**Radio-controlled tracked flail mower, 1 m cut**

**Who needs it and why**
- Contractors and councils that mow embankments, retention basins and solar farms.
- Walking behind a mower there is dangerous. The operator must stand clear and steer by radio.

**Performance**
- Cutting width 1 m; cutting height set by radio, at least from 50 to 100 mm.
- 50 Nm at the flail rotor; 474 Nm at each track's drive wheel.
- Travel speed at least 4 km/h; turns on the spot.
- Slopes to 30 degrees, in any direction.
- Mean ground pressure below 20 kPa, for wet basin floors.
- At least one hour at full load between fills or charges. There is no mains supply on site.
- Radio range at least 100 m.

**Size and transport**
- At most 2.1 m long, 1.3 m wide and 0.8 m high, to pass gates and solar tables.
- At most 1.8 m long on the trailer.
- At most 500 kg.
- Four lashing points for hooks up to 20 mm thick.

**Safety and service**
- The rotor stands still within 5 s of the stop command.
- If power or radio fails, the tracks brake and the rotor stops without help.
- One person can raise the head for blade changes without engine or battery.
- A broken-down machine can be towed.

**Environment**
- Rain, dust, wet grass, brambles, hidden stones. Stored outdoors.
- Vehicle electrics at 12 V.

**Volume and making**
- 200 machines a year.
- Our shop cuts, folds, bends, machines, welds and coats metal. Regular suppliers offer castings, forgings, stampings, mouldings, rubber, gears, hydraulics, engines and electronics.

# The design

**What the bank and the grass demand**

1. **Load cases.** At 428 kg the machine weighs 4,200 N, so a 30 degree bank pulls it down with 2,100 N. On a drive radius of 157 mm, 474 Nm gives 3,020 N a track. The rotor's 50 Nm at 2,790 rpm take 14.6 kW. I sized the engine by the rotor alone, and the tracks by the bank.

2. **Petrol, not batteries.** An hour at 15.5 kW needs about 100 kg of batteries and a charger that the site lacks. Twelve litres of petrol weigh 9 kg. I take a 15.5 kW V-twin with a horizontal shaft, set low on a 5 mm bed.

**A head that moves while its belts run**

3. **Pivot on the crankshaft's line.** The head hangs in front on two 8 mm arms, which swing about the crankshaft's axis, so the first belts keep their length. With the pivot 100 mm further forward, the shaft distance would change by 8 mm over the cutting range and by 53 mm up to the service position.

4. **Two belt stages.** One belt plane inside the tracks would meet the rotor within its cutting width; one outside would need a crankshaft through the track's loop. A countershaft at 600 mm height carries the power over the track. Both stages go from 132 to 150 mm pulleys: 3,600 × 0.88² = 2,790 rpm.

5. **Belts in pairs.** With a service factor of 1.4 the first stage needs 21.7 kW. I estimate 12.1 kW for one XPB belt, so one fails and a matched pair gives 24.2 kW. The second stage has 21.5 kW for 15.5 × 0.97 × 1.4 = 21.0 kW needed. The belt maker must confirm both.

6. **Clutch and brake in one crank.** An electromagnetic clutch would need length on the crankshaft, where a 13 mm belt already has only 15.3 mm to pass between pulley bolt and pivot. Instead, an actuator of 600 N draws a bell crank through a spring to 550 N, and its idler tightens the first belts. Without current, a spring swings the crank back, slackens the belts and pulls a band round a 120 mm drum.

**Cutting through stones**

7. **Rotor.** Twenty-eight pairs of Y blades at 34.7 mm pitch sweep 1,001 mm. They swing freely, so a stone folds them back. The tube is 88.9 × 5 mm in S355. Flails stand in four groups of seven, each a quarter turn on, so that forces and couples cancel. Self-aligning 2206 bearings accept the angular error of the welded sides; the right one locates, the left one floats.

8. **Lift that lets go upward.** Actuators fixed to the head would take every ground strike. They set a cradle instead, and the head rests on it on two rubber buffers, free to swing up. Two actuators of 2,500 N on a 308 mm lever give 1,540 Nm. The head, estimated at 115 kg with its centre 0.58 m out, needs 650 Nm before the struts help.

9. **Raising by hand.** An M12 spindle pulls a wire rope over a sheave. The head's 650 Nm on a lever of 0.31 m pull it with 2,100 N; 0.2 × 2,100 × 12 mm is 5 Nm, or 92 N on the 55 mm crank. The full travel of 230 mm takes 131 turns. The rope alone would drop the raised head if it broke, so a bolt props it: at 34 degrees, 3 short of the top, an M16 goes through a 15 mm lug on the right nose tube into a hole in the head's rope sector. At 380 mm from the pivot the 650 Nm load it with 1,700 N, which bend it, 16 mm from the lug, with 27 Nm, or 110 MPa. It is fitted from above, behind the head. In work it is parked in the lug's second thread, clear of the sector.

**Tracks that hold the slope**

10. **Hydrostatic drive.** On the bank at 4 km/h, electric wheel motors would take 2,100 N × 1.1 m/s = 2.3 kW, or 190 A at 12 V; the engine's alternator gives 20 A. Two hydrostatic transaxles give 310 Nm continuously and 474 Nm at peak, and turn the machine on the spot. Springs apply their brakes. Sliders at the rear open bypass and brake for towing. A belt, a bevel gearbox and two pump belts drive them.

11. **Undercarriage.** Rubber tracks 150 mm wide bear over 910 mm. Each idler sits on a slider inside its 40 × 40 × 3 mm beam, pressed forward by disc springs set to 4,500 N. The idler overhangs by 101 mm, so its 25 mm axle is of 42CrMo4.

**Power, leads and fuel**

12. **Electrics.** A 12 V, 30 Ah battery feeds a sealed fuse and relay board. The stop button drops the relay, and by a separate contact earths the ignition. The receiver drives five actuators. A switch at the pivot keeps the rotor from engaging with the head up. Leads run inside the frame; the clutch actuator's lead arches over the pivot from behind, so its ties come closer as the head rises. The fuel pick-up is a weight on a hose, which follows the fuel on slopes.

**Making 200 a year**

- Frame, arms and head: laser-cut S355 and S235 plate, sawn and bent tube, welded. Folds end short of corners.
- Covers: folded 1.5 to 3 mm sheet, with clinch nuts where a nut cannot be reached.
- Wheel rims: 20 spun dishes a machine, without press tools.
- Shafts, pins, pulleys, rotor housings: turned. Rotor journals are ground after welding, so the tube ends 2 mm short of their shoulders.
- Tensioner sliders: milled 0.3 mm under the gauged bore of their own beam.
- Blades: 11,200 a year in C45, enough for a stamping die; then hardened and ground.
- Bought: engine, transaxles, gearbox, tracks, belts, idlers, actuators, struts, bearings, battery, radio, controls.

**Assembly and service**

1. Weld and coat the frame; fit tensioners, gearbox, transaxles and pump belts.
2. Fit engine, silencer, traction belt and its guard.
3. Build the head on the bench with its balanced rotor. Fit cradle and head on the pivot pins; 0.8 mm of play at each thrust face takes up weld scatter without shims.
4. Fit lift actuators, first belts, guards and struts.
5. Fit wheels, tracks and side plates, then tank, battery, electrics, decks and hoods.

The first belts change with the pivot untouched. The battery comes out through a rear hatch.

**Check against the brief**

- Cut 1 m: met, 1,001 mm. Height 50 to 100 mm: met, 41 to 112 mm.
- Rotor 50 Nm: missed, even with the tracks at rest. It takes 38.7 Nm at the engine, or about 41 with 3% lost in each belt stage, and the engine is rated at 41, which leaves nothing to turn the pumps.
- 474 Nm a track: met as peak torque, with 310 Nm continuous; the buyer must say if that is enough.
- 4 km/h: met on the level in light grass, 80 rpm × 157 mm radius = 4.7 km/h; missed on a 30 degree bank with the rotor fully loaded. Turning on the spot: met, the tracks can run opposite ways: 1,975 N × 0.958 m = 1,890 Nm against 4,200 N × 0.91 m / 4 = 960 Nm of scrub at friction 1.
- 30 degrees: pull met, 3,950 N continuous against 2,100 N. With tracks 958 mm apart, even a centre of gravity at the hood's top would not tip it sideways. Grip, lengthwise balance and engine lubrication are to be tested.
- Ground pressure: met, 4,200 N / 0.273 m² = 15 kPa.
- One hour: about 7 l/h at full load gives 1.7 h; to be tested.
- Radio: met, rated 300 m.
- Size: met, about 1,860 × 1,158 × 690 mm, or 750 mm high while the spindle's crank points up. On the trailer: met, about 1.6 m with the head wound up, 1.7 m if the front curtain stands straight out.
- Mass: not shown. It is specified at 428 kg; my estimate with every guard is 456 kg, which raises the loads from weight by 7%, changes no other verdict and leaves 44 kg for errors and the larger engine. The parts have to be weighed.
- Lashing: met for the hooks, eyes of 27 and 28 mm; the pull that the front pair bears on the swinging head has to be worked out.
- Rotor stop: to be tested. With a glazed lining, 0.092 kg m² × 332 rad/s / 7 Nm = 4.4 s, plus the clutch's release, for which 0.6 s is left. Under power the actuator swings the crank 7 degrees a second, so 9 degrees take 1.3 s and make it 5.7 s; without current the springs must throw it back within the 0.6 s, or the brake must pull harder.
- Safe on failure: springs act without current, but the maker must confirm that each track brake holds 2,100 N × 0.157 m / 2 = 165 Nm on the bank. Hand lift: met, 92 N at the crank. Towing: met, sliders open bypass and brake. 12 V: met. Rain, dust, wet grass, brambles, stones, storage outdoors: to be tested.

**Weak spots: I accept only the pulley's gap and the spare slider**

- With the rotor fully loaded, no power is left for the tracks, so on a bank the operator must slow down and cut less at a time. Before release the engine must be larger: 15.5 kW for the rotor and 2.3 kW for the climb make 17.8 kW, to which rolling resistance and the transaxles' losses have to be added; weight, room, fuel and both belt stages must then be worked out again, for with the tracks at rest the rotor can draw the engine's whole power. The model still has the 15.5 kW engine with its present belt stages.
- The second belt stage has only 2% in hand; the larger engine will need a third belt or larger pulleys in both stages, as 17.8 × 1.4 = 24.9 kW also exceeds the first stage's 24.2 kW.
- Peak pull in reverse loads the idler with 6,040 N, so the track springs yield further. They must be set harder, or the reverse pull limited; track retention is to be tested.
- The rotor pulley runs 1.5 mm from its bearing housing.
- A spare slider must be ordered to its beam's size.
- If the rope breaks before the prop's bolt is in, the raised head falls; the bolt must be in before anyone reaches under it. A latch that catches the sector by itself has to be added.

design.py (build123d, millimetres) builds the pieces and their assembly, and ends with product, the parts list, where each made piece names the folder of its shop programs. Its other words: bodies: what moves as one, the first standing still; joins: how the copies of a body hold; joints: a tree, each at 0 in the pose drawn; stops: copies that meet at the end of a range; loops: pins that close a linkage; couples: gears, screws, belts and cables; springs: their two ends; cables: drawn only; order: each copy with the way it comes from, and how far; show: about six seconds of the product at work; bends: pressed aside as the other moves; yearly: how many are made in a year; spec: the ratings, loads, sizes and flows of such a product; drives: what moves each axis; tools: tool points with their payload. Part 1 of 6:

FILE: design.py
"""Radio-controlled tracked flail mower, 1 m cut.

x runs to the rear from the idlers' axis, y to the machine's right, z up from the floor. Pairs are (x, z).
Plates and folded pieces are laid out in these coordinates; tubes lie along x and turned pieces along z.
"""

import math
from collections import Counter
from dataclasses import dataclass
from functools import cache

from build123d import *


LEFT, RIGHT = SIDES = (-1, 1)
HAND = {LEFT: "left", RIGHT: "right"}
FRONT, REAR, UP, DOWN, TO_LEFT, TO_RIGHT = (-1, 0, 0), (1, 0, 0), (0, 0, 1), (0, 0, -1), (0, -1, 0), (0, 1, 0)


def polar(centre, radius, angle):
    return centre[0] + radius * math.cos(math.radians(angle)), centre[1] + radius * math.sin(math.radians(angle))


def bearing_of(a, b):
    """The direction from a to b, in degrees."""
    return math.degrees(math.atan2(b[1] - a[1], b[0] - a[0]))


def slanted(origin, angle, way=1):
    """Gives (x, z) for a place measured along and across a line that leaves origin at that angle."""
    return lambda along, across=0: polar(polar(origin, along, angle), across, angle + 90 * way)


def xyz(point, y):
    return point[0], y, point[1]


def heading(angle):
    return xyz(polar((0, 0), 1, angle), 0)


def facing(point, direction, x_dir=None):
    """A place whose z axis has that direction."""
    return Location(Plane(point, x_dir=x_dir or ((0, 1, 0) if abs(direction[1]) < 0.5 else (1, 0, 0)), z_dir=direction))


def across(point, y, way, turn=0):
    """A place on a transverse axis; its z axis points to that side, and its x axis stands turn degrees above the rear."""
    return facing(xyz(point, y), (0, way, 0), xyz(polar((0, 0), 1, turn), 0))


# ---------------------------------------------------------------- Axes
IDLER, DRIVE = (0, 145), (910, 199)
ROAD_WHEELS = [(228, 108), (470, 108), (700, 108)]
PIVOT = (263, 250)  # the head swings about the crankshaft's line, so its belt keeps its length
ROTOR, COUNTER, ROLLER = (-316, 196), (-144, 600), (-112, 46)
LIFT_RANGE, FLOAT_RANGE = (-0.8, 6.2), (0, 37)  # 40 to 110 mm cut; float, up to the service position, in which the machine is 1590 long
ENGINE_HEAD_Y, EXHAUST_PORTS, SILENCER, TAILPIPE = 150, [polar(PIVOT, 165, a) for a in (45, 135)], (527, 478), (555, 492)
SILENCER_D, SILENCER_Y, JACKET_T = 98, (-200, 205), 8  # an insulating jacket keeps its heat from belts, leads and hands
STAY_BOLTS, STAY_Y, STAY_T = [(505, 460), (505, 492)], SILENCER_Y[0] - 12, 5  # a stay carries the can's far end on two bosses, and gives as the can grows
GEARBOX, PUMP_X, PUMP_Y = (600, 305), 745, 235
TRACK_BRAKE, TRACK_BRAKE_Y = (850, 215), 121  # on each transaxle's inner face: springs apply it, 12 V lift it
SWASH, SWASH_LEVER, SWASH_Y, SWASH_ANCHOR = (700, 330), 60, 310, (520, 270)

# ---------------------------------------------------------------- Undercarriage
TRACK_Y, TRACK_W, TRACK_LINKS, CARCASS, TREAD = 479, 150, 37, 16, 26
IDLER_R, DRIVE_R, ROAD_R = 103, 157, 66
RIM_T, ROAD_RIM_T = 3, 2.5
RIM_IN, RIM_OUT = 28, 64  # a rim's web and edge, from the track's middle
SPROCKET_TEETH, SPROCKET_T, TRACK_WINDOW = 14, 10, 13  # the track floats 1.5 each way, and clears the beam by 6
IDLER_BOLT_R, DRIVE_BOLT_R = 42, 100
BEAM_Y, BEAM, BEAM_WALL, BEAM_R, BEAM_SLOPE, BEAM_ENDS = 378, 40, 3, 6, 6, (-96, 1086)  # EN 10219 tube, 32.9 to 35.1 inside, with its seam in the top wall
BEAM_IN, BEAM_OUT = BEAM_Y - BEAM / 2, BEAM_Y + BEAM / 2
BEAM_BORE, SLIDER_PLAY, SLIDER_BAR = BEAM - 2 * BEAM_WALL, 0.3, 36  # each beam's bore is gauged after welding and kept free of paint, and its slider is milled to suit it
SLIDER, SLIDER_LEAD_IN = BEAM_BORE - SLIDER_PLAY, 0.5  # greased, it rolls 0.6 degrees at most: its flats bear the idler's overhang, and the axle stays clear of the slot's sides
SLIDER_ENDS, TENSION_RANGE, SPRING_PACK = (-84, 150), (-12, 38), 125  # the slider's nose bears ahead of the axle's slot over its whole travel
TENSION_NUT, TENSION_NUT_T, TENSION_NUT_W = 335, 20, 32.5  # the nut passes the least bore
SEAM_W, SEAM_H, SLIDER_GROOVE, BEAM_DRAIN = 8, 1.2, 2, 370  # slider and nut clear the tube's weld bead; water leaves behind the nut
SLIDER_CHAMFER, SLIDER_BORE, SLIDER_BORE_L, GUIDE_ROD, GUIDE_ROD_L = 3, 16.5, 60, 16, 155  # the rod guides every disc spring, and runs in the slider
SIGHT_SLOT, SIGHT_SLOT_W = (140, 315), 8  # the spring pack is measured through it, while a long key turns the screw from the beam's open rear end
TENSION_SLOT, TENSION_SLOT_W = (TENSION_RANGE[0] + 1, TENSION_RANGE[1] - 1), 27
AXLE_TAIL, AXLE_GROOVE_D, AXLE_GROOVE_W, SET_SCREW_L, KEY_BORE = 16, 23, 10.4, 16, 11  # a set screw, reached through the slider's nose, keeps the idler's axle in it
BOGIE_T, SKIRT_Y, SKIRT_T = 6, 554, 3
COVER_SLOPE = 3.8
cover_line = slanted((200, 197), COVER_SLOPE)  # the top of the outriggers
OUTRIGGER, OUTRIGGERS = 20, (12, 192, 365, 525)
BADGE = [(402, 130), (700, 130), (820, 158), (820, 216), (402, 188)]
OUTBOARD_BOLTS = [polar(DRIVE, 36, a + COVER_SLOPE) for a in (45, 135, 225, 315)]

# ---------------------------------------------------------------- Frame
DECK, FRAME_Y, RAIL, PANEL_T = 555, 372, 25, 3
RAIL_Z = DECK - RAIL / 2
RAIL_FRONT_Y = {LEFT: 308.5, RIGHT: 275}  # the right rail stands further in, to pass the belt guard
RAIL_KINK = {LEFT: (290, 450), RIGHT: (335, 480)}
NOSE_X, ROPE_GAP = 10, (-134, -85)  # the sheave's screw stays 2 off the rope sector, which floats sideways with the head
POST_X, POST, FRONT_POST_Y = 605, 30, 260
CROSS_X = (15, 95, 480)
BED_Z, BED_T = 135, 5
LUG_T, EAR_T, PIN_BOLT_R = 8, 12, 21  # EAR_T: what a shoulder screw goes into
PIN_BOLTS = [polar(PIVOT, PIN_BOLT_R, a) for a in (0, 180)]
PIN_FLANGE, THRUST_T, KEEPER_T, BUSH_FLANGE = 5, 1.5, 2.5, 1.8  # a keeper holds each arm on its pin, so that both arms bear a side load
PIVOT_PLAY = 0.8  # at each thrust face, so that frame, cradle and head go into each other as they are welded
KEEPER_D, KEEPER_NECK, KEEPER_L, KEEPER_HOLE = 36, 14, 12, 4  # its thread lies in a neck inside the pin, so that the belts pass between it and the engine's pulley
SERVICE_SWITCH, SERVICE_CAM, SWITCH_L = polar(PIVOT, 52, -10), [polar(PIVOT, 62, a) for a in (-20, 2)], 35  # the left arm's tail leaves the switch as the head passes 12 degrees
BYPASS, BYPASS_Y, BYPASS_STROKE, RELEASE_L = (998, 244), 210, 15, 60  # pulled, a slider opens its transaxle's bypass and brake for towing
BULKHEAD_X, TRAY_Z, TRAY_Y, REAR_X = 891, 298, 335, 1085
MOUNT_T = 5
REAR_BAR, REAR_BAR_Y, REAR_BAR_WALL, BUMPER_Z, BUMPER_Y = (1042, 572), 427, 2, 530, 485
OIL_TANK, STOP_BUTTON, FILLER = (838, 312), (920, 300), (965, 78)  # (x, y)
TANK_X, TANK_Y, TANK_TOP, TANK_T = (901, 1075), (-105, 262), 515, 1.5  # 12 litres
BATTERY_X, BATTERY_Y, BATTERY_H = (897, 1023), (-322, -156), 165
POSTS = [(y, TRAY_Z + BATTERY_H + 3) for y in (BATTERY_Y[0] + 18, BATTERY_Y[1] - 18)]  # minus, plus, as (y, z); their bolts face the fuse door
FUSE_TAB, MAIN_FUSE = 2, (38, 16, 12)  # the main fuse's holder has a tab under the plus post's bolt, and its lead at the far end
RECEIVER_Y, RECEIVER_Z, RECEIVER_L = (-315, -145), (496, 545), 140
SERVICE_DOOR, FUSE_DOOR = (190, 400), (sum(BATTERY_Y) / 2, 394)  # (y, z)
FUSE_DOOR_SIZE, FUSE_DOOR_T, FUSE_DOOR_RISE, FUSE_DOOR_BOLTS = (218, 206), 1.5, 18, (99, 86)
BATTERY_HATCH = (180, 184)  # the battery comes out through it
BOX, BOX_X, BOX_WALL, BOX_Z = (164, 150), (1052, 1095), 3, 385  # the fuse box stands in the hatch, with its lid to the rear
BOARD, BOARD_T, BOARD_R, BOARD_X, LEAD_ROW = (140, 110), 2, 3, 1063, 68
BOARD_HOLES = [(u * 64, v * 49) for u in SIDES for v in SIDES]
BOARD_PLUGS = {"battery": (-40, 44), "key": (28, 44), "stop": (48, 44), "alternator": (-40, -44), "pump": (-18, -44), "feed 1": (4, -44), "feed 2": (26, -44), "feed 3": (48, -44)}
POWER_PITCH = 7.5  # between the poles of a power terminal
PLUS, MINUS = POWER_PITCH / 2, -POWER_PITCH / 2  # where the battery's leads enter their terminal, along the board's u from its middle
LOOM_HOLE, LOOM_D, FUEL_OUTLET = (-128, 460), 48, (FILLER[1], 470)  # (y, z)
OUTLET_X, OUTLET_BORE, OUTLET_FLANGE, OUTLET_BOLT_R = TANK_X[0] - 4, 24, (52, 4), 18.5  # the outlet unbolts, and comes out with its hose and weight
TROUGH_X, TROUGH_Y, TROUGH_FLOOR, TROUGH_Z, FILLER_HOLE = (897, 1018), (-96, 215), (-45, 165), DECK - 26, 60
DRAIN, DRAIN_D, DRAIN_WALL, DRAIN_L = (FILLER[1], TROUGH_Z + 6.5), 12, 1.5, 66  # leads spilt petrol out through the rear wall
GRILLE_SCREWS = [(697, -130), (697, 7), (697, 130), (765, -130), (765, 130)]

# ---------------------------------------------------------------- Hoods and hand spindle
HOOD_Y, HOOD_T, HOOD_FRAME_T, HOOD_FLANGE = {LEFT: (-309, -133), RIGHT: (165, 284)}, 1.5, 2, 19.5
HOOD = [(574, 582), (502, 690), (167, 690), (7, 581), (7, 556)]
HINGE, HINGE_EARS, HOOD_OPEN = (596, 574), (-314, -134, 160, 283), 135.6
MESH_HOLE, MESH_PITCH = 6, 9
HOOD_STRIP, STRIP_RIVETS = (92, 18), (-38, 38)  # backs each hood's lip behind its catch
LATCH_Y, LATCH_Z, LATCH_SCREWS = {LEFT: -225, RIGHT: 215}, 537, (-13, -36)
SPINDLE_Y, SPINDLE_SLOPE, CHANNEL_L, CHANNEL_W, CRANK_R, STAND_FOOT_T = -100, 12, 286, 39.2, 55, 6
spindle_line = slanted((585, 666), SPINDLE_SLOPE)  # from the channel's rear end; it points at the sheave, so that the rope pulls straight
CHANNEL_SCREWS = [(-12, -11), (-12, 11)]
SHEAVE, SHEAVE_D, SHEAVE_ROOT = (9, 508), 50, 40
ROPE_EYE, ROPE_FOOT = (-68, 230), 15  # the rope is made up 20 slack, so that the head can use its buffers' whole stroke; the spindle draws 209 more to the service position
ROPE_PIN, ROPE_PIN_L = 8, 28  # two pins stand 1 off the sheave's rim, and keep the slack rope in its groove
ROPE_PINS = [polar(SHEAVE, (SHEAVE_D + ROPE_PIN) / 2 + 1, a) for a in (112, 156)]
PROP_LOCK, PROP_PARK, PROP_T, PROP_ANGLE, PROP_HOLE = (67, 576), (66, 532), 15, 34, 20  # a bolt props the head, raised by that angle, through a hole in the rope sector; in work it is parked inside the sector's path
CONSOLE, CONSOLE_Y, CONSOLE_T = [(614, DECK), (578, DECK), (490, 630), (440, 630), (440, 600)], (15, 150), 3
CONTROLS = {"choke": (50, 34), "throttle": (60, 68), "key": (36, 118), "meter": (80, 118)}  # up the console's slope, y
THROTTLE_SCREWS, THROTTLE_BODY, THROTTLE_PIVOT, THROTTLE_SWING, CHOKE_STROKE = (-40, 40), (62, 11), 28, 70, 15

# ---------------------------------------------------------------- Head
HEAD_IN, HEAD_SIDE_T, SHELL_T = 515, 5, 3
HEAD_OUT = HEAD_IN + HEAD_SIDE_T
SHELL = [(-159, 98), (-168, 135), (-151, 240), (-138, 312), (-205, 385), (-300, 408), (-500, 366), (-560, 310), (-588, 262), (-588, 222)]
SHELL_SEAM = polar(SHELL[3], 50, bearing_of(SHELL[3], SHELL[4]))  # two sheets, butt-welded and ground flush here
RIB_Y, ARM_Y, ARM_T = 345, 353, 8
CRADLE_Y = ARM_Y + ARM_T + BUSH_FLANGE + PIVOT_PLAY
PIVOT_LUG_Y = CRADLE_Y + ARM_T + BUSH_FLANGE + PIVOT_PLAY + THRUST_T
PIN_END, PIN_FACE = ARM_Y - PIVOT_PLAY - THRUST_T, PIVOT_LUG_Y + LUG_T + PIN_FLANGE
ARM_BOLTS = [(-275, 450), (-232, 438), (-104, 285)]
CRADLE_TUBE, CRADLE_PIN, LIFT_ANCHOR, LIFT_Y = (-5, 218), (-45, 232), (-45, 482), 275
LIFT_FORK, LIFT_PIN, LIFT_PIN_L = 21, 9.95, 45  # each eye of a lift actuator lies in a fork of that width, on a greased pin
LIFT_PIN_HEAD, LIFT_PIN_GROOVE, LIFT_PIN_NECK, LOCK_REACH = 2.5, 3.4, 6, 12.5  # a washer, screwed on the fork's inner cheek, reaches into the pin's groove
CHEEK_Y, ANCHOR_LOCK, CRADLE_LOCK = LIFT_Y - LIFT_FORK - LUG_T, polar(LIFT_ANCHOR, LOCK_REACH, 25), polar(CRADLE_PIN, LOCK_REACH, -25)
BUFFER_D, BUFFER_H, BUFFER_Y, ARM_PAD_T, BUFFER_STROKE = 40, 26, 331, 10, 12
STRUT_LOW, STRUT_TOP, STRUT_Y = (-130, 392), (529, 540), FRAME_Y + EAR_T
STRUT_RANGE = (-185, 25)  # the service position takes 178 of it, and the buffers' whole stroke at the lowest cut 13 the other way
ROTOR_D, ROTOR_WALL, ROTOR_END, ROTOR_BEARING_Y = 88.9, 5, 484, 486  # the tube ends short of the journals' shoulders, so that a grinding wheel reaches them, and laps the housings by 5
ROTOR_BEARING_W, ROTOR_FLOAT = 20, 3  # self-aligning bearings: the right one locates the rotor, the left one floats in its housing
FLAILS, FLAIL_PITCH, FLAIL_GROUP, FLAIL_R = 28, 34.7, 7, 68
FLAIL_STEP, GROUP_TURN = 720 / FLAIL_GROUP, 90  # the forces of each group cancel; each group stands a quarter turn on from the last, so that their couples cancel too
WEIGHT_Y = (FLAILS / 2 - 1) * FLAIL_PITCH  # midway between the last two flails, where the tube is free all round, and the lugs' welds have room
WEIGHT_T, WEIGHT_H, WEIGHT_ARC = 8, 10, 60  # two weights at each end lie opposite; the balancing machine shows how far to spread them, for grade G16
LUG_GAP, FLAIL_LUG_T = 7, 5
BLADE_W, BLADE_T, BLADE_SHANK, BLADE_FLARE, BLADE_ANGLE, BLADE_BEVEL = 35, 3, 48, 42, 45, 30
HOUSING_SPIGOT, HOUSING_BOLT_R, FLANGE_BOLT_R = 74, 46, 79
HOUSING_FLANGE = {LEFT: 11, RIGHT: 7.5}  # the right one lies behind the rotor's pulley
FLANGE_BOLTS = (45, 135, 220, 320, 238, 302)
ROLLER_D, ROLLER_WALL, ROLLER_END = 76, 3, 340
GUARD_SLOPE = 27
guard_line = slanted((-722, 357), GUARD_SLOPE)  # the top of the front guard
SKID_Y, SKID_W, SKID_H, SKID_T, SKID_BEND_R, SKID_TOP = 524.5, 50, 30, 4, 90, 290
SKID_LEGS = [(160, GUARD_SLOPE - 90), (187, -49), (118, -13), (222, 13)]
SKID_GUIDE, SKID_SWING, SKID_BUSH, SKID_BUSH_L = (-540, 162), 15, 13, 5  # skids and guard swing down together, on bushes
GUARD_END_T, GUARD_BOLTS, GUARD_BAR = 8, (80, 215), (228, 278)
LASHING_EYE, EYE_HOLE, REAR_EYE, REAR_EYE_HOLE = guard_line(59, 27), 32, (1087, 574), 28
CURTAIN_T, CURTAIN_W, CURTAIN_SCREWS = 4, 1026, [k * 160 for k in range(-3, 4)]
LONG_CURTAIN, SHORT_CURTAIN, CURTAIN_SCREW_LINE = (232, 13), (130, 10), 13  # length and number of flaps; the screws' distance from the top
FRONT_HANG, REAR_HANG = -84, -80  # the headings of the two curtains
TOWER_Y, TOWER_T, TRUNNION, GUARD_LINK = (-110, -65), 5, (-314, 505), (-394, 480)
TRUNNION_D, TRUNNION_SCREWS, SWIVEL_D, SKID_SPINDLE_L, SKID_SPINDLE_TIP = 40, (-13, 13), 25, 260, 35
SECTOR_BOLTS, SECTOR_T = [(-117, 470), (-117, 368)], 8  # the sector is tapped, so that no nut stands in the nose tube's way

# ---------------------------------------------------------------- Belts
SECTION_A, SECTION_B, GROOVE_ANGLE = (12.7, 10, 2.8), (16.3, 13, 3.5), 34  # ISO 4184 XPA and XPB: width, height, pitch line below the top; grooves to ISO 4183
FIRST_BELT_Y, SECOND_BELT_Y, TRACTION_BELT_Y, PUMP_BELT_Z = 315, 556.5, 232, {LEFT: 385, RIGHT: 403}
# Each stage of the rotor's drive has a matched pair of XPB belts, side by side; the stage's y lies midway between them.
GROOVE_PITCH, PULLEY_LIP, PULLEY_RIM = 19, 10, 5  # the pitch of ISO 4183 for SPB; from a groove's middle to the pulley's face; the wall under the grooves
TWIN_GROOVES, PULLEY_HALF = (-GROOVE_PITCH / 2, GROOVE_PITCH / 2), GROOVE_PITCH / 2 + PULLEY_LIP
CRANK_PULLEY, COUNTER_IN, COUNTER_OUT, ROTOR_PULLEY, IDLER_PULLEY = 132, 150, 132, 150, 100  # the rotor makes 2790 rpm
TRACTION_PULLEY, TWIN_PULLEY, PUMP_PULLEY = 112, 90, 112
FIRST_HEADING, SECOND_HEADING = bearing_of(COUNTER, PIVOT), bearing_of(COUNTER, ROTOR)
first_line, second_line = slanted(COUNTER, FIRST_HEADING), slanted(COUNTER, SECOND_HEADING, -1)
GUARD_Y, COVER_Y, GUARD_T, DRIVE_PLATE_T = 291, 580, 1.5, 8
INNER_GUARD = [first_line(*p) for p in [(470, 84), (-38, 84), (-88, 38), (-88, -48), (20, -130), (470, -130)]]
PULLEY_COWL = [first_line(*p) for p in [(470.5, -130), (560, -84), (618, -34), (618, 34), (568, 84), (470.5, 84)]]  # round the engine's pulley
COWL_TAB, COWL_TAB_SCREW = (48, 20, 5), 13  # a tab ties the cowl's lower leg to the inner guard
tab_line = slanted(first_line(470, -102), FIRST_HEADING)  # from the tab's middle, at the seam between guard and cowl
TRACTION_GUARD, TRACTION_GUARD_IN = [(666, 272), (666, 345), (560, 412), (385, 412), (196, 300), (196, 186), (330, 186), (456, 221), (640, 240)], 210
TRACTION_GUARD_SCREWS, SPACER_SLOT, HUB_SLOT = [(425, 388), (480, 392), (436, 290)], 44, 56
OUTER_COVER = [second_line(*p) for p in [(-84, -36), (-84, 36), (-38, 80), (100, 98), (470, 94), (524, 36), (524, -36), (475, -92), (-38, -80)]]
# The clutch: an actuator draws a bell crank through a spring, and its idler presses on the back of the first belts' slack spans.
# Without current the actuator lets go: the brake spring swings the crank back, which gives each belt 15 of slack or more (the shortest new belt 11) and brakes the rotor.
# The idler has three holes, for belts of 1544 to 1560, to 1572 and to 1584: the +-16 of a new belt of 1560 (ISO 4184), and its bedding and wear.
CLUTCH_PIVOT, CLUTCH_PIN, CLUTCH_ANCHOR = (first_line(*p) for p in [(264, -60), (278, 40), (462, 36)])
CLUTCH_IDLER, CLUTCH_HOLE_PITCH = first_line(134, -39), 12  # in the middle hole
CLUTCH_HOLES = [polar(CLUTCH_IDLER, k * CLUTCH_HOLE_PITCH, FIRST_HEADING + 90) for k in (-1, 0, 1)]
CLUTCH_SWING, CLUTCH_ARM_Y = (-6, 9), ARM_Y - 2  # the swing below 0 takes up 12 of a stretched belt, and the idler then goes into the next hole
CLUTCH_BORE, CLUTCH_PLAY, CLUTCH_JOURNAL_L = 14, 0.08, 20  # the crank's hub turns, greased, on a welded stud
CLUTCH_Y, CLUTCH_TRUNNION, CLUTCH_SPRING, CLUTCH_SPRING_D, CLUTCH_SPRING_WIRE = 326, 15.9, 44, 23, 3.5  # the spring is short, so that the longest belt passes it
GUIDE_FLANGE, GUIDE_L = 2, 30  # a sleeve centres the clutch's spring
BELT_KEEPER, CLUTCH_LEAD, LEAD_D = first_line(440, -75), first_line(340, 6), 14
# The brake: a lined band lies round the countershaft's drum, anchored at the end from which the drum drags it. The crank's lever slides along
# the stud at its other end, meets the nut there and pulls with 60 N: 7 Nm stop the rotor in about 4 s even on a glazed lining (friction 0.25).
BRAKE_DRUM, BAND_W, BAND_T, LINING_T, BAND_PLAY = 120, 12, 0.8, 3, 0.6
BAND_ENDS, BAND_TAIL, BAND_EYE, BRAKE_STUD, BRAKE_NUT = (FIRST_HEADING + 5, FIRST_HEADING + 255), 58, 10, (30, 123), 111  # the nut takes up the lining's wear
BAND_R, BRAKE_Y, BRAKE_LEVER, BRAKE_LEVER_T = BRAKE_DRUM / 2 + BAND_PLAY + LINING_T + BAND_T / 2, CLUTCH_ARM_Y - BAND_W / 2, (-11, 50), 5
stud_line, tail_line = (slanted(polar(COUNTER, BAND_R, angle), angle + 90 * way, -way) for angle, way in zip(BAND_ENDS, SIDES))  # along the band's two ends, and outward
BAND_ANCHOR = tail_line(BAND_TAIL, BAND_EYE / 2 - BAND_T)
BRAKE_SPRING, BRAKE_SPRING_D, BRAKE_SPRING_WIRE, BRAKE_SPRING_Y, PAD_T, PEG_L = 64, 30, 3.5, 335, 8, 18
spring_line = slanted(first_line(200, -106), FIRST_HEADING)  # from the brake spring's fixed seat
# The other idlers press on their belts' backs too: two on sprung arms, while those of the pump belts are clamped in slots.
SPRUNG_ARM, SPRUNG_CASE, SPRUNG_SWING, SECOND_SLOT, TRACTION_SLOT = 103, 27.5, (-1, 13), (-13, 42), (-13, 8)
BELT_TOLERANCE = 2  # the travel of these idlers is kept for stretch and wear: their belts are bought length-constant, to so much each way
SECOND_PIVOT, TRACTION_PIVOT = second_line(234, -47), (523, 378)
SECOND_IDLER, TRACTION_IDLER = polar(SECOND_PIVOT, SPRUNG_ARM, SECOND_HEADING + 192), polar(TRACTION_PIVOT, SPRUNG_ARM, 205)
PUMP_IDLER, PUMP_SLOT = (620, 142), (614, 650)
IDLER_RACE, IDLER_POST, PUMP_BRACKET_T = 13, 13, 6  # the race's half width
WIDE_IDLER, WIDE_RACE = 40, (-15, 21)  # for a pair of belts; its race's ends, from their middle: under the screw's head, and on the arm
SPRUNG_ARM_Z = (1, 7.5)  # a sprung arm's two faces, over its plate
TRACTION_PLATE_Y, PUMP_BRACKET_Z = TRACTION_BELT_Y + IDLER_RACE + SPRUNG_ARM_Z[1], PUMP_BELT_Z[RIGHT] + IDLER_RACE + IDLER_POST
BLOCK, BLOCK_H = 16, 12
CRANK_HUB = 26  # the engine's pulley is dished and its bolt is sunk: belts of 13 pass one by one, 15.3 from bolt to pivot's keeper and 18.5 from rim to arm
CRANK_FACE, COUNTER_FACE, OUTER_FACE = FIRST_BELT_Y + 6.5, FIRST_BELT_Y - 4.5, SECOND_BELT_Y + 7  # where the end washers bear on the pulleys' hubs
ROTOR_NOSE = SECOND_BELT_Y - PULLEY_HALF
CRANK_KEY, COUNTER_KEYS, ROTOR_KEY = CRANK_FACE - 13.5, (COUNTER_FACE + 14.5, OUTER_FACE - 14.5), OUTER_FACE - 13
KEY_W, KEY_H, KEY_L, AXLE_KEY_L, KEY_SHAFT, KEY_HUB = 8, 7, 20, 70, 4, 3.3  # DIN 6885 A, for shafts of 22 to 30
PRESS, SHAFT_PRESS, BUSH_PRESS = 0.02, 0.012, 0.045  # interference of a bearing's outer ring in its seat (N7), of its inner ring on a shaft (k5), and of a bush (H7/s6)
SLIP, SHAFT_SLIP = 0.02, 0.01  # play of an outer ring that floats (G7), and of an inner ring that is clamped endways (g5); no bearing is pressed on both rings
SLEEVE_D, SMALL_SLEEVE_D = 14, 10  # a welded sleeve keeps a bolt from crushing a tube
EYE_W, EYE_BORE = 19.6, 10.2  # every eye swings on an ISO 7379 shoulder screw 10 x 20, but those of the lift actuators on their pins


def beam_z(x):
    return IDLER[1] + x * math.tan(math.radians(BEAM_SLOPE))


def beam_top(x):
    return beam_z(x) + BEAM / 2 / math.cos(math.radians(BEAM_SLOPE))


beam_line = slanted(IDLER, BEAM_SLOPE)
CROSS_Z = (147, 155, 195)
FRONT_POST_FOOT, FRONT_POST_TOP = (CROSS_X[1], CROSS_Z[1] + 20), (25, DECK - RAIL)
post_line = slanted(FRONT_POST_FOOT, bearing_of(FRONT_POST_FOOT, FRONT_POST_TOP))
LIFT_BOLTS, LIFT_EAR = [post_line(230), post_line(290)], (305, 355)
SKID_PATH = [guard_line(SKID_H / 2, -SKID_H)]
for leg in SKID_LEGS:
    SKID_PATH.append(polar(SKID_PATH[-1], *leg))
SKID_PIVOT = polar(SKID_PATH[-1], -16, SKID_LEGS[-1][1])
SKID_VENT = polar(SKID_PATH[0], 30, SKID_LEGS[0][1])  # for the zinc bath
front_hang, rear_hang = slanted(guard_line(-5), FRONT_HANG, -1), slanted(guard_line(62), REAR_HANG)
lip_hang = slanted((SHELL[-1][0], SHELL[-2][1]), -90, -1)
LINK_HEADING, CLUTCH_HEADING = bearing_of(GUARD_LINK, TRUNNION), bearing_of(CLUTCH_ANCHOR, CLUTCH_PIN)
link_line = slanted(TRUNNION, LINK_HEADING)
SWASH_PIN = (SWASH[0], SWASH[1] - SWASH_LEVER)
FLAIL_PLACES = [((k - (FLAILS - 1) / 2) * FLAIL_PITCH, k * FLAIL_STEP + k // FLAIL_GROUP * GROUP_TURN - 90) for k in range(FLAILS)]  # y, angle
WEIGHT_PLACES = [(math.copysign(WEIGHT_Y, y), angle + 90 * way) for y, angle in (FLAIL_PLACES[0], FLAIL_PLACES[-1]) for way in SIDES]
PUMPS = {s: (PUMP_X, s * PUMP_Y) for s in SIDES}
BACK_A, BACK_B = (-IDLER_PULLEY / 2 - section[2] for section in (SECTION_A, SECTION_B))
BELTS = {  # section, and the pulleys in anticlockwise order, each with its pitch radius, which is negative on the belt's back
    "Traction belt": (SECTION_A, [(PIVOT, TRACTION_PULLEY / 2), (GEARBOX, TRACTION_PULLEY / 2), (TRACTION_IDLER, BACK_A)]),
    "Pump belt": (SECTION_A, [((GEARBOX[0], 0), TWIN_PULLEY / 2), (PUMPS[RIGHT], PUMP_PULLEY / 2), (PUMP_IDLER, BACK_A)]),
    "First rotor belt": (SECTION_B, [(PIVOT, CRANK_PULLEY / 2), (COUNTER, COUNTER_IN / 2), (CLUTCH_IDLER, BACK_B)]),
    "Second rotor belt": (SECTION_B, [(COUNTER, COUNTER_OUT / 2), (ROTOR, ROTOR_PULLEY / 2), (SECOND_IDLER, BACK_B)]),
}


def beside(polygon, edge, along, inward):
    """A place beside an edge of an anticlockwise polygon, and that edge's heading."""
    a, b = polygon[edge], polygon[(edge + 1) % len(polygon)]
    return slanted(a, bearing_of(a, b))(along, inward), bearing_of(a, b)


GUARD_BLOCKS = [beside(INNER_GUARD, e, s, GUARD_T + BLOCK / 2) for e, s in [(0, 90), (0, 420), (3, 50), (4, 24)]]
COWL_BLOCKS = [beside(PULLEY_COWL, e, s, GUARD_T + BLOCK / 2) for e, s in [(3, 50), (4, 78)]]
COVER_BLOCKS = [beside(OUTER_COVER, e, s, GUARD_T + BLOCK / 2) for e, s in [(2, 90), (3, 60), (7, 300), (7, 420)]]
HOOD_RIVETS = [beside(HOOD, e, s, 11.5)[0] for e, s in [(0, 20), (0, 100), (1, 30), (1, 310), (2, 28), (2, 98), (2, 168)]]
MESH_RIVETS = [(172, 568), (172, 625), (262, 568), (352, 568), (442, 568), (532, 568)]


# ---------------------------------------------------------------- Sketch and feature helpers
def outline(points, radius=0):
    """A polygon with rounded corners; a third number in a point is that corner's own radius."""
    corners = [(Vector(p[0], p[1]), p[2] if len(p) > 2 else radius) for p in points]
    if sum(a[0].cross(b[0]).Z for a, b in zip(corners, corners[1:] + corners[:1])) < 0:
        corners.reverse()
    turns = []
    for (before, _), (here, r), (after, _) in zip(corners[-1:] + corners, corners, corners[1:] + corners[:1]):
        back, on = (before - here).normalized(), (after - here).normalized()
        half = math.radians(back.get_angle(on)) / 2
        reach = r / math.tan(half)
        turns.append((here + back * reach, here + (back + on).normalized() * (r / math.sin(half) - r) if r else None, here + on * reach))
    edges = []
    for (start, middle, end), following in zip(turns, turns[1:] + turns[:1]):
        if middle is not None:
            edges.append(Edge.make_three_point_arc(start, middle, end))
        if (following[0] - end).length > 1e-5:
            edges.append(Edge.make_line(end, following[0]))
    return Face(Wire(edges))


def shifted(points, distances, closed=False):
    """The line through these points, each of its sides moved to the left by its distance."""
    ends = list(zip(points, points[1:] + points[:1] if closed else points[1:]))
    lines = [(polar(a, d, bearing_of(a, b) + 90), bearing_of(a, b)) for (a, b), d in zip(ends, distances)]
    corners = []
    for (p, a), (q, b) in zip(lines[-1:] + lines, lines) if closed else zip(lines, lines[1:]):
        run = ((q[0] - p[0]) * math.sin(math.radians(b)) - (q[1] - p[1]) * math.cos(math.radians(b))) / math.sin(math.radians(b - a))
        corners.append(polar(p, run, a))
    return corners if closed else [lines[0][0], *corners, polar(points[-1], distances[-1], lines[-1][1] + 90)]


def folded(points, t, r=None):
    """The section of a sheet whose right-hand face runs through these points, with bends of inside radius r."""
    r, other = r or t, shifted(points, [t] * len(points))
    lefts = [math.sin(math.radians(bearing_of(b, c) - bearing_of(a, b))) > 0 for a, b, c in zip(points, points[1:], points[2:])]
    near = [points[0], *((*p, r + t * left) for p, left in zip(points[1:], lefts)), points[-1]]
    far = [other[0], *((*p, r + t * (not left)) for p, left in zip(other[1:], lefts)), other[-1]]
    return outline(near + far[::-1])


def side_plane(y=0):
    """A sketch plane of (x, z) at that y; it extrudes to the left."""
    return Plane.XZ.offset(-y)


def holes(d, *points):
    with Locations(*points):
        Circle(d / 2, mode=Mode.SUBTRACT)


def slot(a, b, width, mode=Mode.SUBTRACT):
    SlotCenterPoint(((a[0] + b[0]) / 2, (a[1] + b[1]) / 2), b, width, mode=mode)


def swung(point, centre, angle):
    """Where a point comes to when it swings anticlockwise about a centre."""
    return polar(centre, math.dist(centre, point), bearing_of(centre, point) + angle)


brake_line = slanted(swung(stud_line(BRAKE_NUT), CLUTCH_PIVOT, -CLUTCH_SWING[1]), BAND_ENDS[0] - CLUTCH_SWING[1])  # the brake lever's face, from the stud toward the crank


def curved_slot(centre, point, ends, width):
    """A slot about a centre, which ends so many degrees clockwise of a point."""
    SlotArc(Edge.make_three_point_arc(*[swung(point, centre, -angle) for angle in (ends[0], sum(ends) / 2, ends[1])]), width, mode=Mode.SUBTRACT)


def block(x, y, z, mode=Mode.ADD):
    """A box between the given limits."""
    with Locations((sum(x) / 2, sum(y) / 2, sum(z) / 2)):
        Box(abs(x[1] - x[0]), abs(y[1] - y[0]), abs(z[1] - z[0]), mode=mode)


def rod(d, start, end, mode=Mode.ADD):
    """A cylinder from one point to another."""
    way = Vector(end) - Vector(start)
    with Locations(Plane(start, z_dir=way)):
        Cylinder(d / 2, way.length, align=(Align.CENTER, Align.CENTER, Align.MIN), mode=mode)


def wall(plane, a, b, height, t, r=None, way=1, relief=0):
    """Folds a wall up (way 1) or down (-1) from the edge a to b of a flat that lies on plane, left of that edge; it stops relief short of both corners."""
    start, end = plane.from_local_coords(a), plane.from_local_coords(b)
    along = (end - start).normalized()
    start, end = start + along * relief, end - along * relief
    reach = (r or t) + t
    section = Plane(start + plane.z_dir * t * (way < 0), x_dir=along.cross(plane.z_dir), z_dir=along * -way)
    extrude(section * folded([(0, 0), (reach, 0), (reach, height)], t, r), amount=(end - start).length, dir=along)


def spin_round(profile, mode=Mode.ADD):
    """Revolves a profile of (radius, z) about z."""
    revolve(Plane.XZ * outline(profile), Axis.Z, mode=mode)


def turned(steps, bores=(), start=0, chamfer=0.5):
    """Revolves steps and bores, each (diameter, z at its end), with a lead-in at both ends, outside and inside."""
    def contour(rows, way):
        ends = [start, *(z for _, z in rows)]
        points = [p for (d, z), z0 in zip(rows, ends) for p in ((d / 2, z0), (d / 2, z))]
        (r0, z0), (r1, z1) = points[0], points[-1]
        return [(r0 - way * chamfer, z0), (r0, z0 + chamfer), *points[1:-1], (r1, z1 - chamfer), (r1 - way * chamfer, z1)]
    spin_round(contour(steps, 1) + (contour(bores, -1)[::-1] if bores else [(0, steps[-1][1]), (0, start)]))


PITCH = {3: 0.5, 4: 0.7, 5: 0.8, 6: 1, 8: 1.25, 10: 1.5, 12: 1.75, 16: 2, 20: 2.5}
CLEARANCE = {3: 3.4, 4: 4.5, 5: 5.5, 6: 6.6, 8: 9, 10: 11, 12: 13.5}


def tap_drill(d):
    return round(d - PITCH[d] + 0.01, 1)


def blind_thread(d, depth, at, direction):
    """A tapped hole that enters at a point, with the tap drill's run-on and point below it."""
    core, floor = tap_drill(d) / 2, depth + 3 * PITCH[d]
    profile = [(0, 0), (d / 2, 0), (d / 2, depth), (core, depth), (core, floor), (0, floor + core * math.tan(math.radians(31)))]
    revolve(facing(at, direction) * (Plane.XZ * outline(profile)), Axis(at, direction), mode=Mode.SUBTRACT)


def blind_hole(d, depth, at, direction):
    """A drilled hole that enters at a point, and ends in the drill's point."""
    profile = [(0, 0), (d / 2, 0), (d / 2, depth), (0, depth + d / 2 * math.tan(math.radians(31)))]
    revolve(facing(at, direction) * (Plane.XZ * outline(profile)), Axis(at, direction), mode=Mode.SUBTRACT)


@dataclass
class Member:
    """A length of square tube from a to b, w wide and h high; its ends are cut square to the directions start and end; r: its corners' radius."""
    a: tuple
    b: tuple
    w: float
    h: float
    wall: float
    start: tuple = None
    end: tuple = None
    r: float = None

    @property
    def length(self):
        return (Vector(self.b) - Vector(self.a)).length

    @property
    def place(self):
        way = (Vector(self.b) - Vector(self.a)).normalized()
        level = Vector(0, 1, 0) if abs(way.Y) < 0.9 else Vector(0, 0, 1).cross(way)
        return Location(Plane(self.a, x_dir=way, z_dir=way.cross(level)))

    def cuts(self):
        """The normals of the two ends, in the tube's own coordinates."""
        axes = Plane(self.place)
        return [Vector(*(Vector(n).dot(e) for e in (axes.x_dir, axes.y_dir, axes.z_dir))) if n else Vector(1, 0, 0) for n in (self.start, self.end)]

def tube_section(w, h, t, r=None):
    r = r or t + 1
    with BuildSketch() as section:
        RectangleRounded(w, h, r)
        RectangleRounded(w - 2 * t, h - 2 * t, r - t, mode=Mode.SUBTRACT)
    return section.sketch.face()


def tube(member):
    extrude(Plane.YZ.offset(-60) * tube_section(member.w, member.h, member.wall, member.r), amount=member.length + 120)
    for x, normal, way in zip((0, member.length), member.cuts(), (1, -1)):
        split(bisect_by=Plane((x, 0, 0), z_dir=normal * math.copysign(1, normal.X * way)))


def post_face(y):
    return xyz(post_line(55, -POST / 2), y)


POST_Y = FRAME_Y - POST / 2
BEAM_NORMAL = xyz(polar((0, 0), 1, BEAM_SLOPE + 90), 0)
POST_NORMAL = xyz(polar((0, 0), 1, bearing_of(FRONT_POST_FOOT, FRONT_POST_TOP) - 90), 0)
TRACK_BEAM = Member(xyz(beam_line(BEAM_ENDS[0]), BEAM_Y), xyz(beam_line(BEAM_ENDS[1]), BEAM_Y), BEAM, BEAM, BEAM_WALL, r=BEAM_R)
CROSS_TUBES = [Member((x, -BEAM_IN, z), (x, BEAM_IN, z), size, size, t) for x, z, size, t in zip(CROSS_X, CROSS_Z, (30, 40, 40), (2, 3, 3))]
FRONT_POST = Member(xyz(FRONT_POST_FOOT, FRONT_POST_Y), xyz(FRONT_POST_TOP, FRONT_POST_Y), POST, POST, 2, UP, UP)
MAIN_POST = Member((POST_X, POST_Y, beam_top(POST_X)), (POST_X, POST_Y, DECK - RAIL), POST, POST, 2, BEAM_NORMAL)
DIAGONAL = {LEFT: Member(post_face(-FRONT_POST_Y), (POST_X - POST / 2, -POST_Y, 465), RAIL, RAIL, 2, POST_NORMAL, REAR),
            RIGHT: Member((420, BEAM_Y - 7, beam_top(420)), (POST_X - POST / 2, POST_Y, 465), RAIL, RAIL, 2, BEAM_NORMAL, REAR)}
NOSE_TUBE = {s: Member((NOSE_X + RAIL / 2, s * (RAIL_FRONT_Y[s] + RAIL / 2), RAIL_Z), (NOSE_X + RAIL / 2, y, RAIL_Z), RAIL, RAIL, 2) for s, y in zip(SIDES, ROPE_GAP)}
DECK_TUBE = Member((POST_X, RAIL - FRAME_Y, RAIL_Z), (POST_X, FRAME_Y - RAIL, RAIL_Z), 50, RAIL, 3)
CRADLE_BAR = Member(xyz(CRADLE_TUBE, -CRADLE_Y), xyz(CRADLE_TUBE, CRADLE_Y), 30, 30, 3)
SKID_TUBE = Member(xyz(guard_line(0, -SKID_H / 2), SKID_Y + SKID_W / 2), xyz(guard_line(SKID_TOP, -SKID_H / 2), SKID_Y + SKID_W / 2), SKID_W, SKID_H, 2)
GUARD_IN = SKID_Y - GUARD_END_T
GUARD_TUBE = Member((0, 0, 0), (2 * GUARD_IN, 0, 0), GUARD_BAR[1] - GUARD_BAR[0], SKID_H, 2)
PANEL_X = POST_X + POST / 2


def rail_path(s):
    """The middle of a top rail, as (x, y)."""
    front, rear = s * RAIL_FRONT_Y[s], s * (FRAME_Y - RAIL / 2)
    return [(NOSE_X + RAIL, front), (RAIL_KINK[s][0], front), (RAIL_KINK[s][1], rear), (PANEL_X, rear)]


# ---------------------------------------------------------------- Fixings
@dataclass
class Fixing:
    """Screws of one size on one body. seats: where each head or its washer bears, and the way it faces; grip: the depth of a locknut's face;
    clinch: that of a nut that is pressed into 3 mm sheet. Screws without a locknut are set with thread locker."""
    screw: str
    seats: list
    body: str = "frame"
    grip: float = None
    washer: str = None
    clinch: float = None

    @property
    def d(self):
        return 8 if self.screw.startswith("ISO7379") else int(self.screw.split()[1].lstrip("M").split("x")[0])

    @property
    def length(self):
        return 33 if self.screw.startswith("ISO7379") else float(self.screw.rpartition("x")[2])


def on_side(points, y, way):
    return [(xyz(p, y), (0, way, 0)) for p in points]


def on_both(points, y, way=1):
    """Seats on the left and on the right; way 1 faces outward."""
    return [seat for s in SIDES for seat in on_side(points, s * y, s * way)]


def on_top(points, z, way=1):
    return [((x, y, z), (0, 0, way)) for x, y in points]


def on_rear(points, x, way=1):
    return [((x, y, z), (way, 0, 0)) for y, z in points]


def on_slope(line, along, out, ys):
    """A row of seats across the machine, on a face that follows a slanted line."""
    (x0, z0), (x1, z1) = line(along, out), line(along, out + 1)
    return [((x0, y, z0), (x1 - x0, 0, z1 - z0)) for y in ys]


def grid(us, vs):
    return [(u, v) for u in us for v in vs]


def about(centre, u, v):
    """The corners of a rectangle, so far each way from its centre."""
    return grid((centre[0] - u, centre[0] + u), (centre[1] - v, centre[1] + v))


SHOULDER = "ISO7379 10x20"
CLINCH = {4: (5.4, 7.9, 2), 5: (6.4, 8.7, 2), 6: (8.7, 11, 4)}  # a clinch nut's shank, body and height
SKIRT_OUT, BOGIE_OUT, DRIVE_PLATE_OUT, WALL_OUT = SKIRT_Y + SKIRT_T, BEAM_OUT + BOGIE_T, HEAD_OUT + DRIVE_PLATE_T, REAR_X + PANEL_T
CONSOLE_SLOPE = slanted(CONSOLE[1], bearing_of(CONSOLE[1], CONSOLE[2]), -1)
TRANSAXLE_BOLTS = grid((840, 980), (150, 300))
FIX = {
    "engine": Fixing("ISO4017 M10x25", on_top(grid((170, 360), (5, 165)), BED_Z - BED_T, -1)),
    "gearbox": Fixing("ISO4017 M8x20", on_top(grid((GEARBOX[0] - 30, GEARBOX[0] + 30), (-30, 30)), CROSS_Z[2] + 20, -1)),
    "transaxle": Fixing("ISO4017 M10x20", on_both(TRANSAXLE_BOLTS, BEAM_IN)),
    "duct": Fixing("ISO4017 M6x16", on_top(grid((170, 285, 400), [-252]), BED_Z + 1.5), grip=BED_T + 1.5),
    "duct lip": Fixing("RIVET 5x3.5", on_side([(160, RAIL_Z), (262, RAIL_Z)], RAIL / 2 - RAIL_FRONT_Y[LEFT] + 1.5, 1)),
    "apron": Fixing("ISO4017 M6x45", on_rear(grid(range(-300, 301, 150), [CROSS_Z[0]]), CROSS_X[0] - 15, -1), grip=37),
    "crank pulley": Fixing("ISO4017 M10x25", on_side([PIVOT], CRANK_FACE, 1), "crankshaft", washer="M10x40"),
    "gearbox pulley": Fixing("ISO4017 M10x25", on_side([GEARBOX], TRACTION_BELT_Y + 9, 1), "gearbox input", washer="M10x40"),
    "twin pulley": Fixing("ISO4017 M10x25", on_top([(GEARBOX[0], 0)], PUMP_BELT_Z[RIGHT] + 9), "gearbox output", washer="M10x40"),
    "pivot pin": Fixing("ISO4017 M6x12", on_both(PIN_BOLTS, PIN_FACE)),
    "pivot keeper": Fixing("ISO4017 M10x35", on_both([PIVOT], PIN_FACE)),
    "lift bracket": Fixing("ISO4017 M8x55", on_side(LIFT_BOLTS, -LIFT_Y - EAR_T, -1), grip=EAR_T + POST),
    "right lift bracket": Fixing("ISO4017 M8x40", on_side(LIFT_BOLTS, LIFT_Y - POST, -1)),  # from inside, so that no head stands in the belt guard's way
    "lift anchor": Fixing("ISO7380 M6x8", on_both([ANCHOR_LOCK], CHEEK_Y, -1), washer="M6x18"),
    "lift pin": Fixing("ISO7380 M6x8", on_both([CRADLE_LOCK], CHEEK_Y, -1), "cradle", washer="M6x18"),
    "buffer": Fixing("ISO4017 M8x40", on_top(grid([CRADLE_TUBE[0]], (-BUFFER_Y, BUFFER_Y)), CRADLE_TUBE[1] - CRADLE_BAR.h / 2, -1), "cradle"),
    "strut top": Fixing(SHOULDER, on_both([STRUT_TOP], STRUT_Y + 20)),
    "strut low": Fixing(SHOULDER, on_both([STRUT_LOW], STRUT_Y + 20), "head"),
    "swash anchor": Fixing(SHOULDER, on_both([SWASH_ANCHOR], SWASH_Y + 20)),
    "sheave": Fixing(SHOULDER, on_side([SHEAVE], ROPE_GAP[0] + 20, 1)),
    "prop bolt": Fixing("ISO4017 M16x35", on_side([PROP_PARK], ROPE_GAP[1] + PROP_T, 1)),  # parked; no thread locker
    "skirt": Fixing("ISO4017 M8x20", on_both([cover_line(u, -OUTRIGGER / 2) for u in OUTRIGGERS], SKIRT_OUT)),
    "axle outer": Fixing("ISO4017 M10x20", on_both(ROAD_WHEELS, SKIRT_OUT)),
    "axle inner": Fixing("ISO4017 M10x25", on_both(ROAD_WHEELS, BEAM_OUT, -1)),
    "outboard": Fixing("ISO4017 M8x25", on_both(OUTBOARD_BOLTS, SKIRT_Y, -1), grip=15),
    "track cover": Fixing("ISO7380 M6x12", [seat for u in OUTRIGGERS for seat in on_slope(cover_line, u, 2, (36 - SKIRT_Y, SKIRT_Y - 36))]),
    "badge": Fixing("RIVET 5x5", on_both([(412, 140), (412, 179), (560, 140), (560, 189), (698, 140), (809, 205)], SKIRT_OUT + 2)),
    "side cover": Fixing("ISO4017 M6x12", on_both([(657, 455), (836, 478), (906, 480)], FRAME_Y + 1.5), clinch=4.5),
    "tank": Fixing("ISO4017 M6x12", on_top(grid((925, 1050), (TANK_Y[0] - 14, TANK_Y[1] + 14)), TRAY_Z + 3), clinch=6),
    "tank outlet": Fixing("ISO7380 M5x10", on_rear([(FUEL_OUTLET[0] + s * OUTLET_BOLT_R, FUEL_OUTLET[1]) for s in SIDES], OUTLET_X - OUTLET_FLANGE[1], -1)),
    "strap foot": Fixing("ISO4017 M6x12", on_top([(BATTERY_X[1] + 18, sum(BATTERY_Y) / 2)], TRAY_Z + 2), clinch=5),
    "strap tab": Fixing("ISO4017 M6x12", on_rear([(sum(BATTERY_Y) / 2, TRAY_Z + BATTERY_H + 18)], BULKHEAD_X + 5), clinch=5),
    "receiver": Fixing("ISO7380 M5x10", on_rear(grid((RECEIVER_Y[0] - 9, RECEIVER_Y[1] + 9), (506, 534)), BULKHEAD_X + 6), clinch=6),
    "fuel pump": Fixing("ISO7380 M5x10", on_rear(grid((-5, 65), [350]), BULKHEAD_X - 3, -1), clinch=6),
    "rear wall": Fixing("ISO4017 M6x12", on_rear(grid((-356, 356), (305, 400, 495)) + grid((-80, 320), [281]), WALL_OUT), clinch=6),
    "service door": Fixing("ISO4017 M6x12", on_rear(about(SERVICE_DOOR, 90, 85), WALL_OUT + 2), clinch=2 + PANEL_T),
    "fuse door": Fixing("ISO4017 M6x30", on_rear(about(FUSE_DOOR, *FUSE_DOOR_BOLTS), WALL_OUT + FUSE_DOOR_RISE + FUSE_DOOR_T), clinch=FUSE_DOOR_T + FUSE_DOOR_RISE + PANEL_T),
    "fuse box": Fixing("ISO7380 M5x10", on_rear([(FUSE_DOOR[0] + s * FUSE_DOOR_BOLTS[0], BOX_Z) for s in SIDES], WALL_OUT + BOX_WALL), clinch=BOX_WALL + PANEL_T),
    "box lid": Fixing("ISO7380 M4x8", on_rear(about((FUSE_DOOR[0], BOX_Z), BOX[0] / 2 - 7, BOX[1] / 2 - 7), BOX_X[1] + BOX_WALL)),
    "board": Fixing("ISO7380 M3x6", on_rear([(FUSE_DOOR[0] + v, BOX_Z - u) for u, v in BOARD_HOLES], BOARD_X + BOARD_T)),
    "minus post": Fixing("ISO4017 M6x12", on_rear(POSTS[:1], BATTERY_X[1])),
    "plus post": Fixing("ISO4017 M6x12", on_rear(POSTS[1:], BATTERY_X[1] + FUSE_TAB)),
    "grille brace": Fixing("ISO7380 M6x12", on_top(GRILLE_SCREWS, DECK + 2), grip=4),
    "trough": Fixing("ISO7380 M5x10", on_top(grid([TROUGH_X[1] + 12], (-30, 88, 204)), DECK + PANEL_T), clinch=PANEL_T + 2),
    "grille front": Fixing("ISO7380 M6x35", on_top(grid([621], (-270, 270)), DECK + 2), grip=2 + RAIL),
    "grille": Fixing("ISO7380 M5x10", on_top(grid((690, 790), (-347, 347)) + grid([870], (-270, -130, 130, 270)), DECK + 2), clinch=5),
    "rear deck": Fixing("ISO7380 M5x10", on_top([(883, -112), (883, 240), (920, 348), (1005, 348)], DECK + 2), clinch=5),
    "rear bar": Fixing("ISO4017 M8x20", on_both([(1012, 530), (1012, 490)], FRAME_Y + 4), grip=7),
    "bumper front": Fixing("ISO4017 M8x20", on_side([(852, BUMPER_Z)], -FRAME_Y - 4, -1), grip=7),
    "bumper rear": Fixing("ISO4017 M8x20", on_side([(1099, BUMPER_Z)], -FRAME_Y - 8, -1), grip=8),
    "console": Fixing("ISO7380 M6x35", on_top(grid([607], (CONSOLE_Y[0] + 15, CONSOLE_Y[1] - 15)), DECK + CONSOLE_T), grip=CONSOLE_T + RAIL),
    "throttle": Fixing("ISO7380 M4x8", [seat for u in THROTTLE_SCREWS for seat in on_slope(CONSOLE_SLOPE, CONTROLS["throttle"][0] + u, CONSOLE_T + 1.5, CONTROLS["throttle"][1:])]),
    "spindle stand": Fixing("ISO4017 M8x45", on_top(grid((POST_X - 14, POST_X + 14), [SPINDLE_Y]), DECK + STAND_FOOT_T), grip=STAND_FOOT_T + RAIL),
    "channel": Fixing("ISO4017 M6x16", [seat for s in SIDES for seat in on_side([spindle_line(*p) for p in CHANNEL_SCREWS], SPINDLE_Y + s * (CHANNEL_W / 2 + 3), s)]),
    "spindle tip": Fixing("ISO7380 M5x10", [(xyz(spindle_line(-CHANNEL_L - 0.3), SPINDLE_Y), heading(SPINDLE_SLOPE + 180))], "hand crank", washer="M5x15"),
    "hinge rod": Fixing("ISO4017 M6x12", on_side([HINGE], HINGE_EARS[0], -1) + on_side([HINGE], HINGE_EARS[-1] + 6, 1), washer="M6x18"),
    "silencer": Fixing("ISO4017 M8x20", on_side([(x, z + v) for x, z in EXHAUST_PORTS for v in (-26, 26)], ENGINE_HEAD_Y + 6, 1)),
    "silencer stay": Fixing("ISO4017 M8x20", on_side(STAY_BOLTS, STAY_Y - STAY_T, -1)),
    "latch": Fixing("ISO7380 M4x8", on_rear(grid(LATCH_Y.values(), [LATCH_Z + v for v in LATCH_SCREWS]), HOOD[-1][0] - 1.2, -1), clinch=4.2),
    "arm": Fixing("ISO4017 M10x30", on_both(ARM_BOLTS, ARM_Y + ARM_T), "head", grip=16),
    "left flange": Fixing("ISO7380 M8x25", on_side([polar(ROTOR, FLANGE_BOLT_R, a) for a in FLANGE_BOLTS], -DRIVE_PLATE_OUT, -1), "head", grip=DRIVE_PLATE_OUT - HEAD_IN),
    "flange foot": Fixing("ISO4017 M8x25", on_side([(ROTOR[0] + u, ROTOR[1] - 83) for u in (-70, 66)], -DRIVE_PLATE_OUT, -1), "head", grip=DRIVE_PLATE_OUT - HEAD_IN),
    "drive plate": Fixing("ISO4017 M8x25", on_side([polar(ROTOR, FLANGE_BOLT_R, a) for a in FLANGE_BOLTS[:4]] + [second_line(275, q) for q in (-50, 60)], DRIVE_PLATE_OUT, 1), "head", grip=DRIVE_PLATE_OUT - HEAD_IN),
    "housing": Fixing("ISO10642 M8x20", [seat for s in SIDES for seat in on_side([polar(ROTOR, HOUSING_BOLT_R, a) for a in (45, 135, 225, 315)], s * (DRIVE_PLATE_OUT + HOUSING_FLANGE[s]), s)], "head"),
    "roller": Fixing("ISO4017 M10x25", on_both([ROLLER], RIB_Y + ARM_T), "head"),
    "skid pivot": Fixing("ISO4762 M8x25", on_both([SKID_PIVOT], HEAD_OUT + SKID_BUSH_L), "head", grip=HEAD_SIDE_T + SKID_BUSH_L, washer="M8x16"),
    "skid guide": Fixing("ISO4017 M8x25", on_both([SKID_GUIDE], HEAD_OUT + SKID_BUSH_L), "head", grip=HEAD_SIDE_T + SKID_BUSH_L, washer="M8x24"),
    "guard": Fixing("ISO4762 M8x12", on_both([guard_line(u, -SKID_H / 2) for u in GUARD_BOLTS], SKID_Y + 2), "skid frame"),
    "front curtain": Fixing("ISO7380 M6x20", on_slope(front_hang, 20, CURTAIN_T + 2, CURTAIN_SCREWS), "skid frame", grip=CURTAIN_T + 5),
    "rear curtain": Fixing("ISO4017 M6x20", on_slope(rear_hang, 26, CURTAIN_T + 3, CURTAIN_SCREWS), "skid frame", grip=CURTAIN_T + 6),
    "lip curtain": Fixing("ISO4017 M6x20", on_slope(lip_hang, 22, CURTAIN_T + 3, CURTAIN_SCREWS), "head", grip=CURTAIN_T + 3 + SHELL_T),
    "trunnion": Fixing("ISO7380 M5x10", [seat for y, way in ((TOWER_Y[0] - 3.5, -1), (TOWER_Y[1] + TOWER_T + 3.5, 1)) for seat in on_side([link_line(0, v) for v in TRUNNION_SCREWS], y, way)], "trunnion"),
    "sector": Fixing("ISO4017 M8x20", on_side(SECTOR_BOLTS, TOWER_Y[0], -1), "head"),
    "rope eye": Fixing("ISO4017 M8x45", on_side([ROPE_EYE], TOWER_Y[0] - 18, -1), "head", grip=18 + TOWER_T + SECTOR_T, washer="M8x24"),
    "inner guard": Fixing("ISO4017 M6x20", on_side([p for p, _ in GUARD_BLOCKS], ARM_Y + ARM_T, 1), "head"),
    "pulley cowl": Fixing("ISO4017 M6x20", on_side([p for p, _ in COWL_BLOCKS], ARM_Y + ARM_T, 1), "head"),
    "cowl tab": Fixing("ISO4017 M6x12", on_side([tab_line(-COWL_TAB_SCREW)], GUARD_Y, -1), "head"),
    "traction guard": Fixing("ISO4017 M6x12", on_side(TRACTION_GUARD_SCREWS, TRACTION_PLATE_Y + LUG_T + GUARD_T, 1)),
    "outer cover": Fixing("ISO4017 M6x20", on_side([p for p, _ in COVER_BLOCKS], HEAD_OUT, -1), "head"),
    "counter pulleys": Fixing("ISO4017 M10x25", on_side([COUNTER], COUNTER_FACE, -1) + on_side([COUNTER], OUTER_FACE, 1), "countershaft", washer="M10x40"),
    "rotor pulley": Fixing("ISO4017 M10x25", on_side([ROTOR], OUTER_FACE, 1), "rotor", washer="M10x40"),
    "flail": Fixing("ISO4017 M10x30", [seat for y, a in FLAIL_PLACES for seat in on_side([polar(ROTOR, FLAIL_R, a)], y - math.copysign(LUG_GAP / 2 + FLAIL_LUG_T, y), -math.copysign(1, y))], "rotor", grip=LUG_GAP + 2 * FLAIL_LUG_T),
    "clutch pivot": Fixing("ISO4017 M8x20", on_side([CLUTCH_PIVOT], ARM_Y - CLUTCH_JOURNAL_L, -1), "head", washer="M8x24"),
    "clutch anchor": Fixing(SHOULDER, on_side([CLUTCH_ANCHOR], CLUTCH_Y - 10, -1), "head"),
    "clutch spring": Fixing("ISO4762 M8x80", [(xyz(polar(CLUTCH_PIN, CLUTCH_TRUNNION / 2 + GUIDE_FLANGE + CLUTCH_SPRING, CLUTCH_HEADING), CLUTCH_Y), heading(CLUTCH_HEADING))], "clutch actuator rod", washer="M8x24"),
    "clutch idler": Fixing("ISO7380 M8x50", on_side([CLUTCH_IDLER], FIRST_BELT_Y + WIDE_RACE[0], -1), "clutch arm"),
    "brake band": Fixing("ISO7380 M6x20", on_side([BAND_ANCHOR], CLUTCH_ARM_Y - BAND_W, -1), "head"),
    "second tensioner": Fixing("ISO4017 M10x35", on_side([SECOND_PIVOT], DRIVE_PLATE_OUT + SPRUNG_CASE, 1), "head"),
    "second idler": Fixing("ISO7380 M8x50", on_side([SECOND_IDLER], SECOND_BELT_Y - WIDE_RACE[0], 1), "second belt arm"),  # its tip runs in the plate's slot
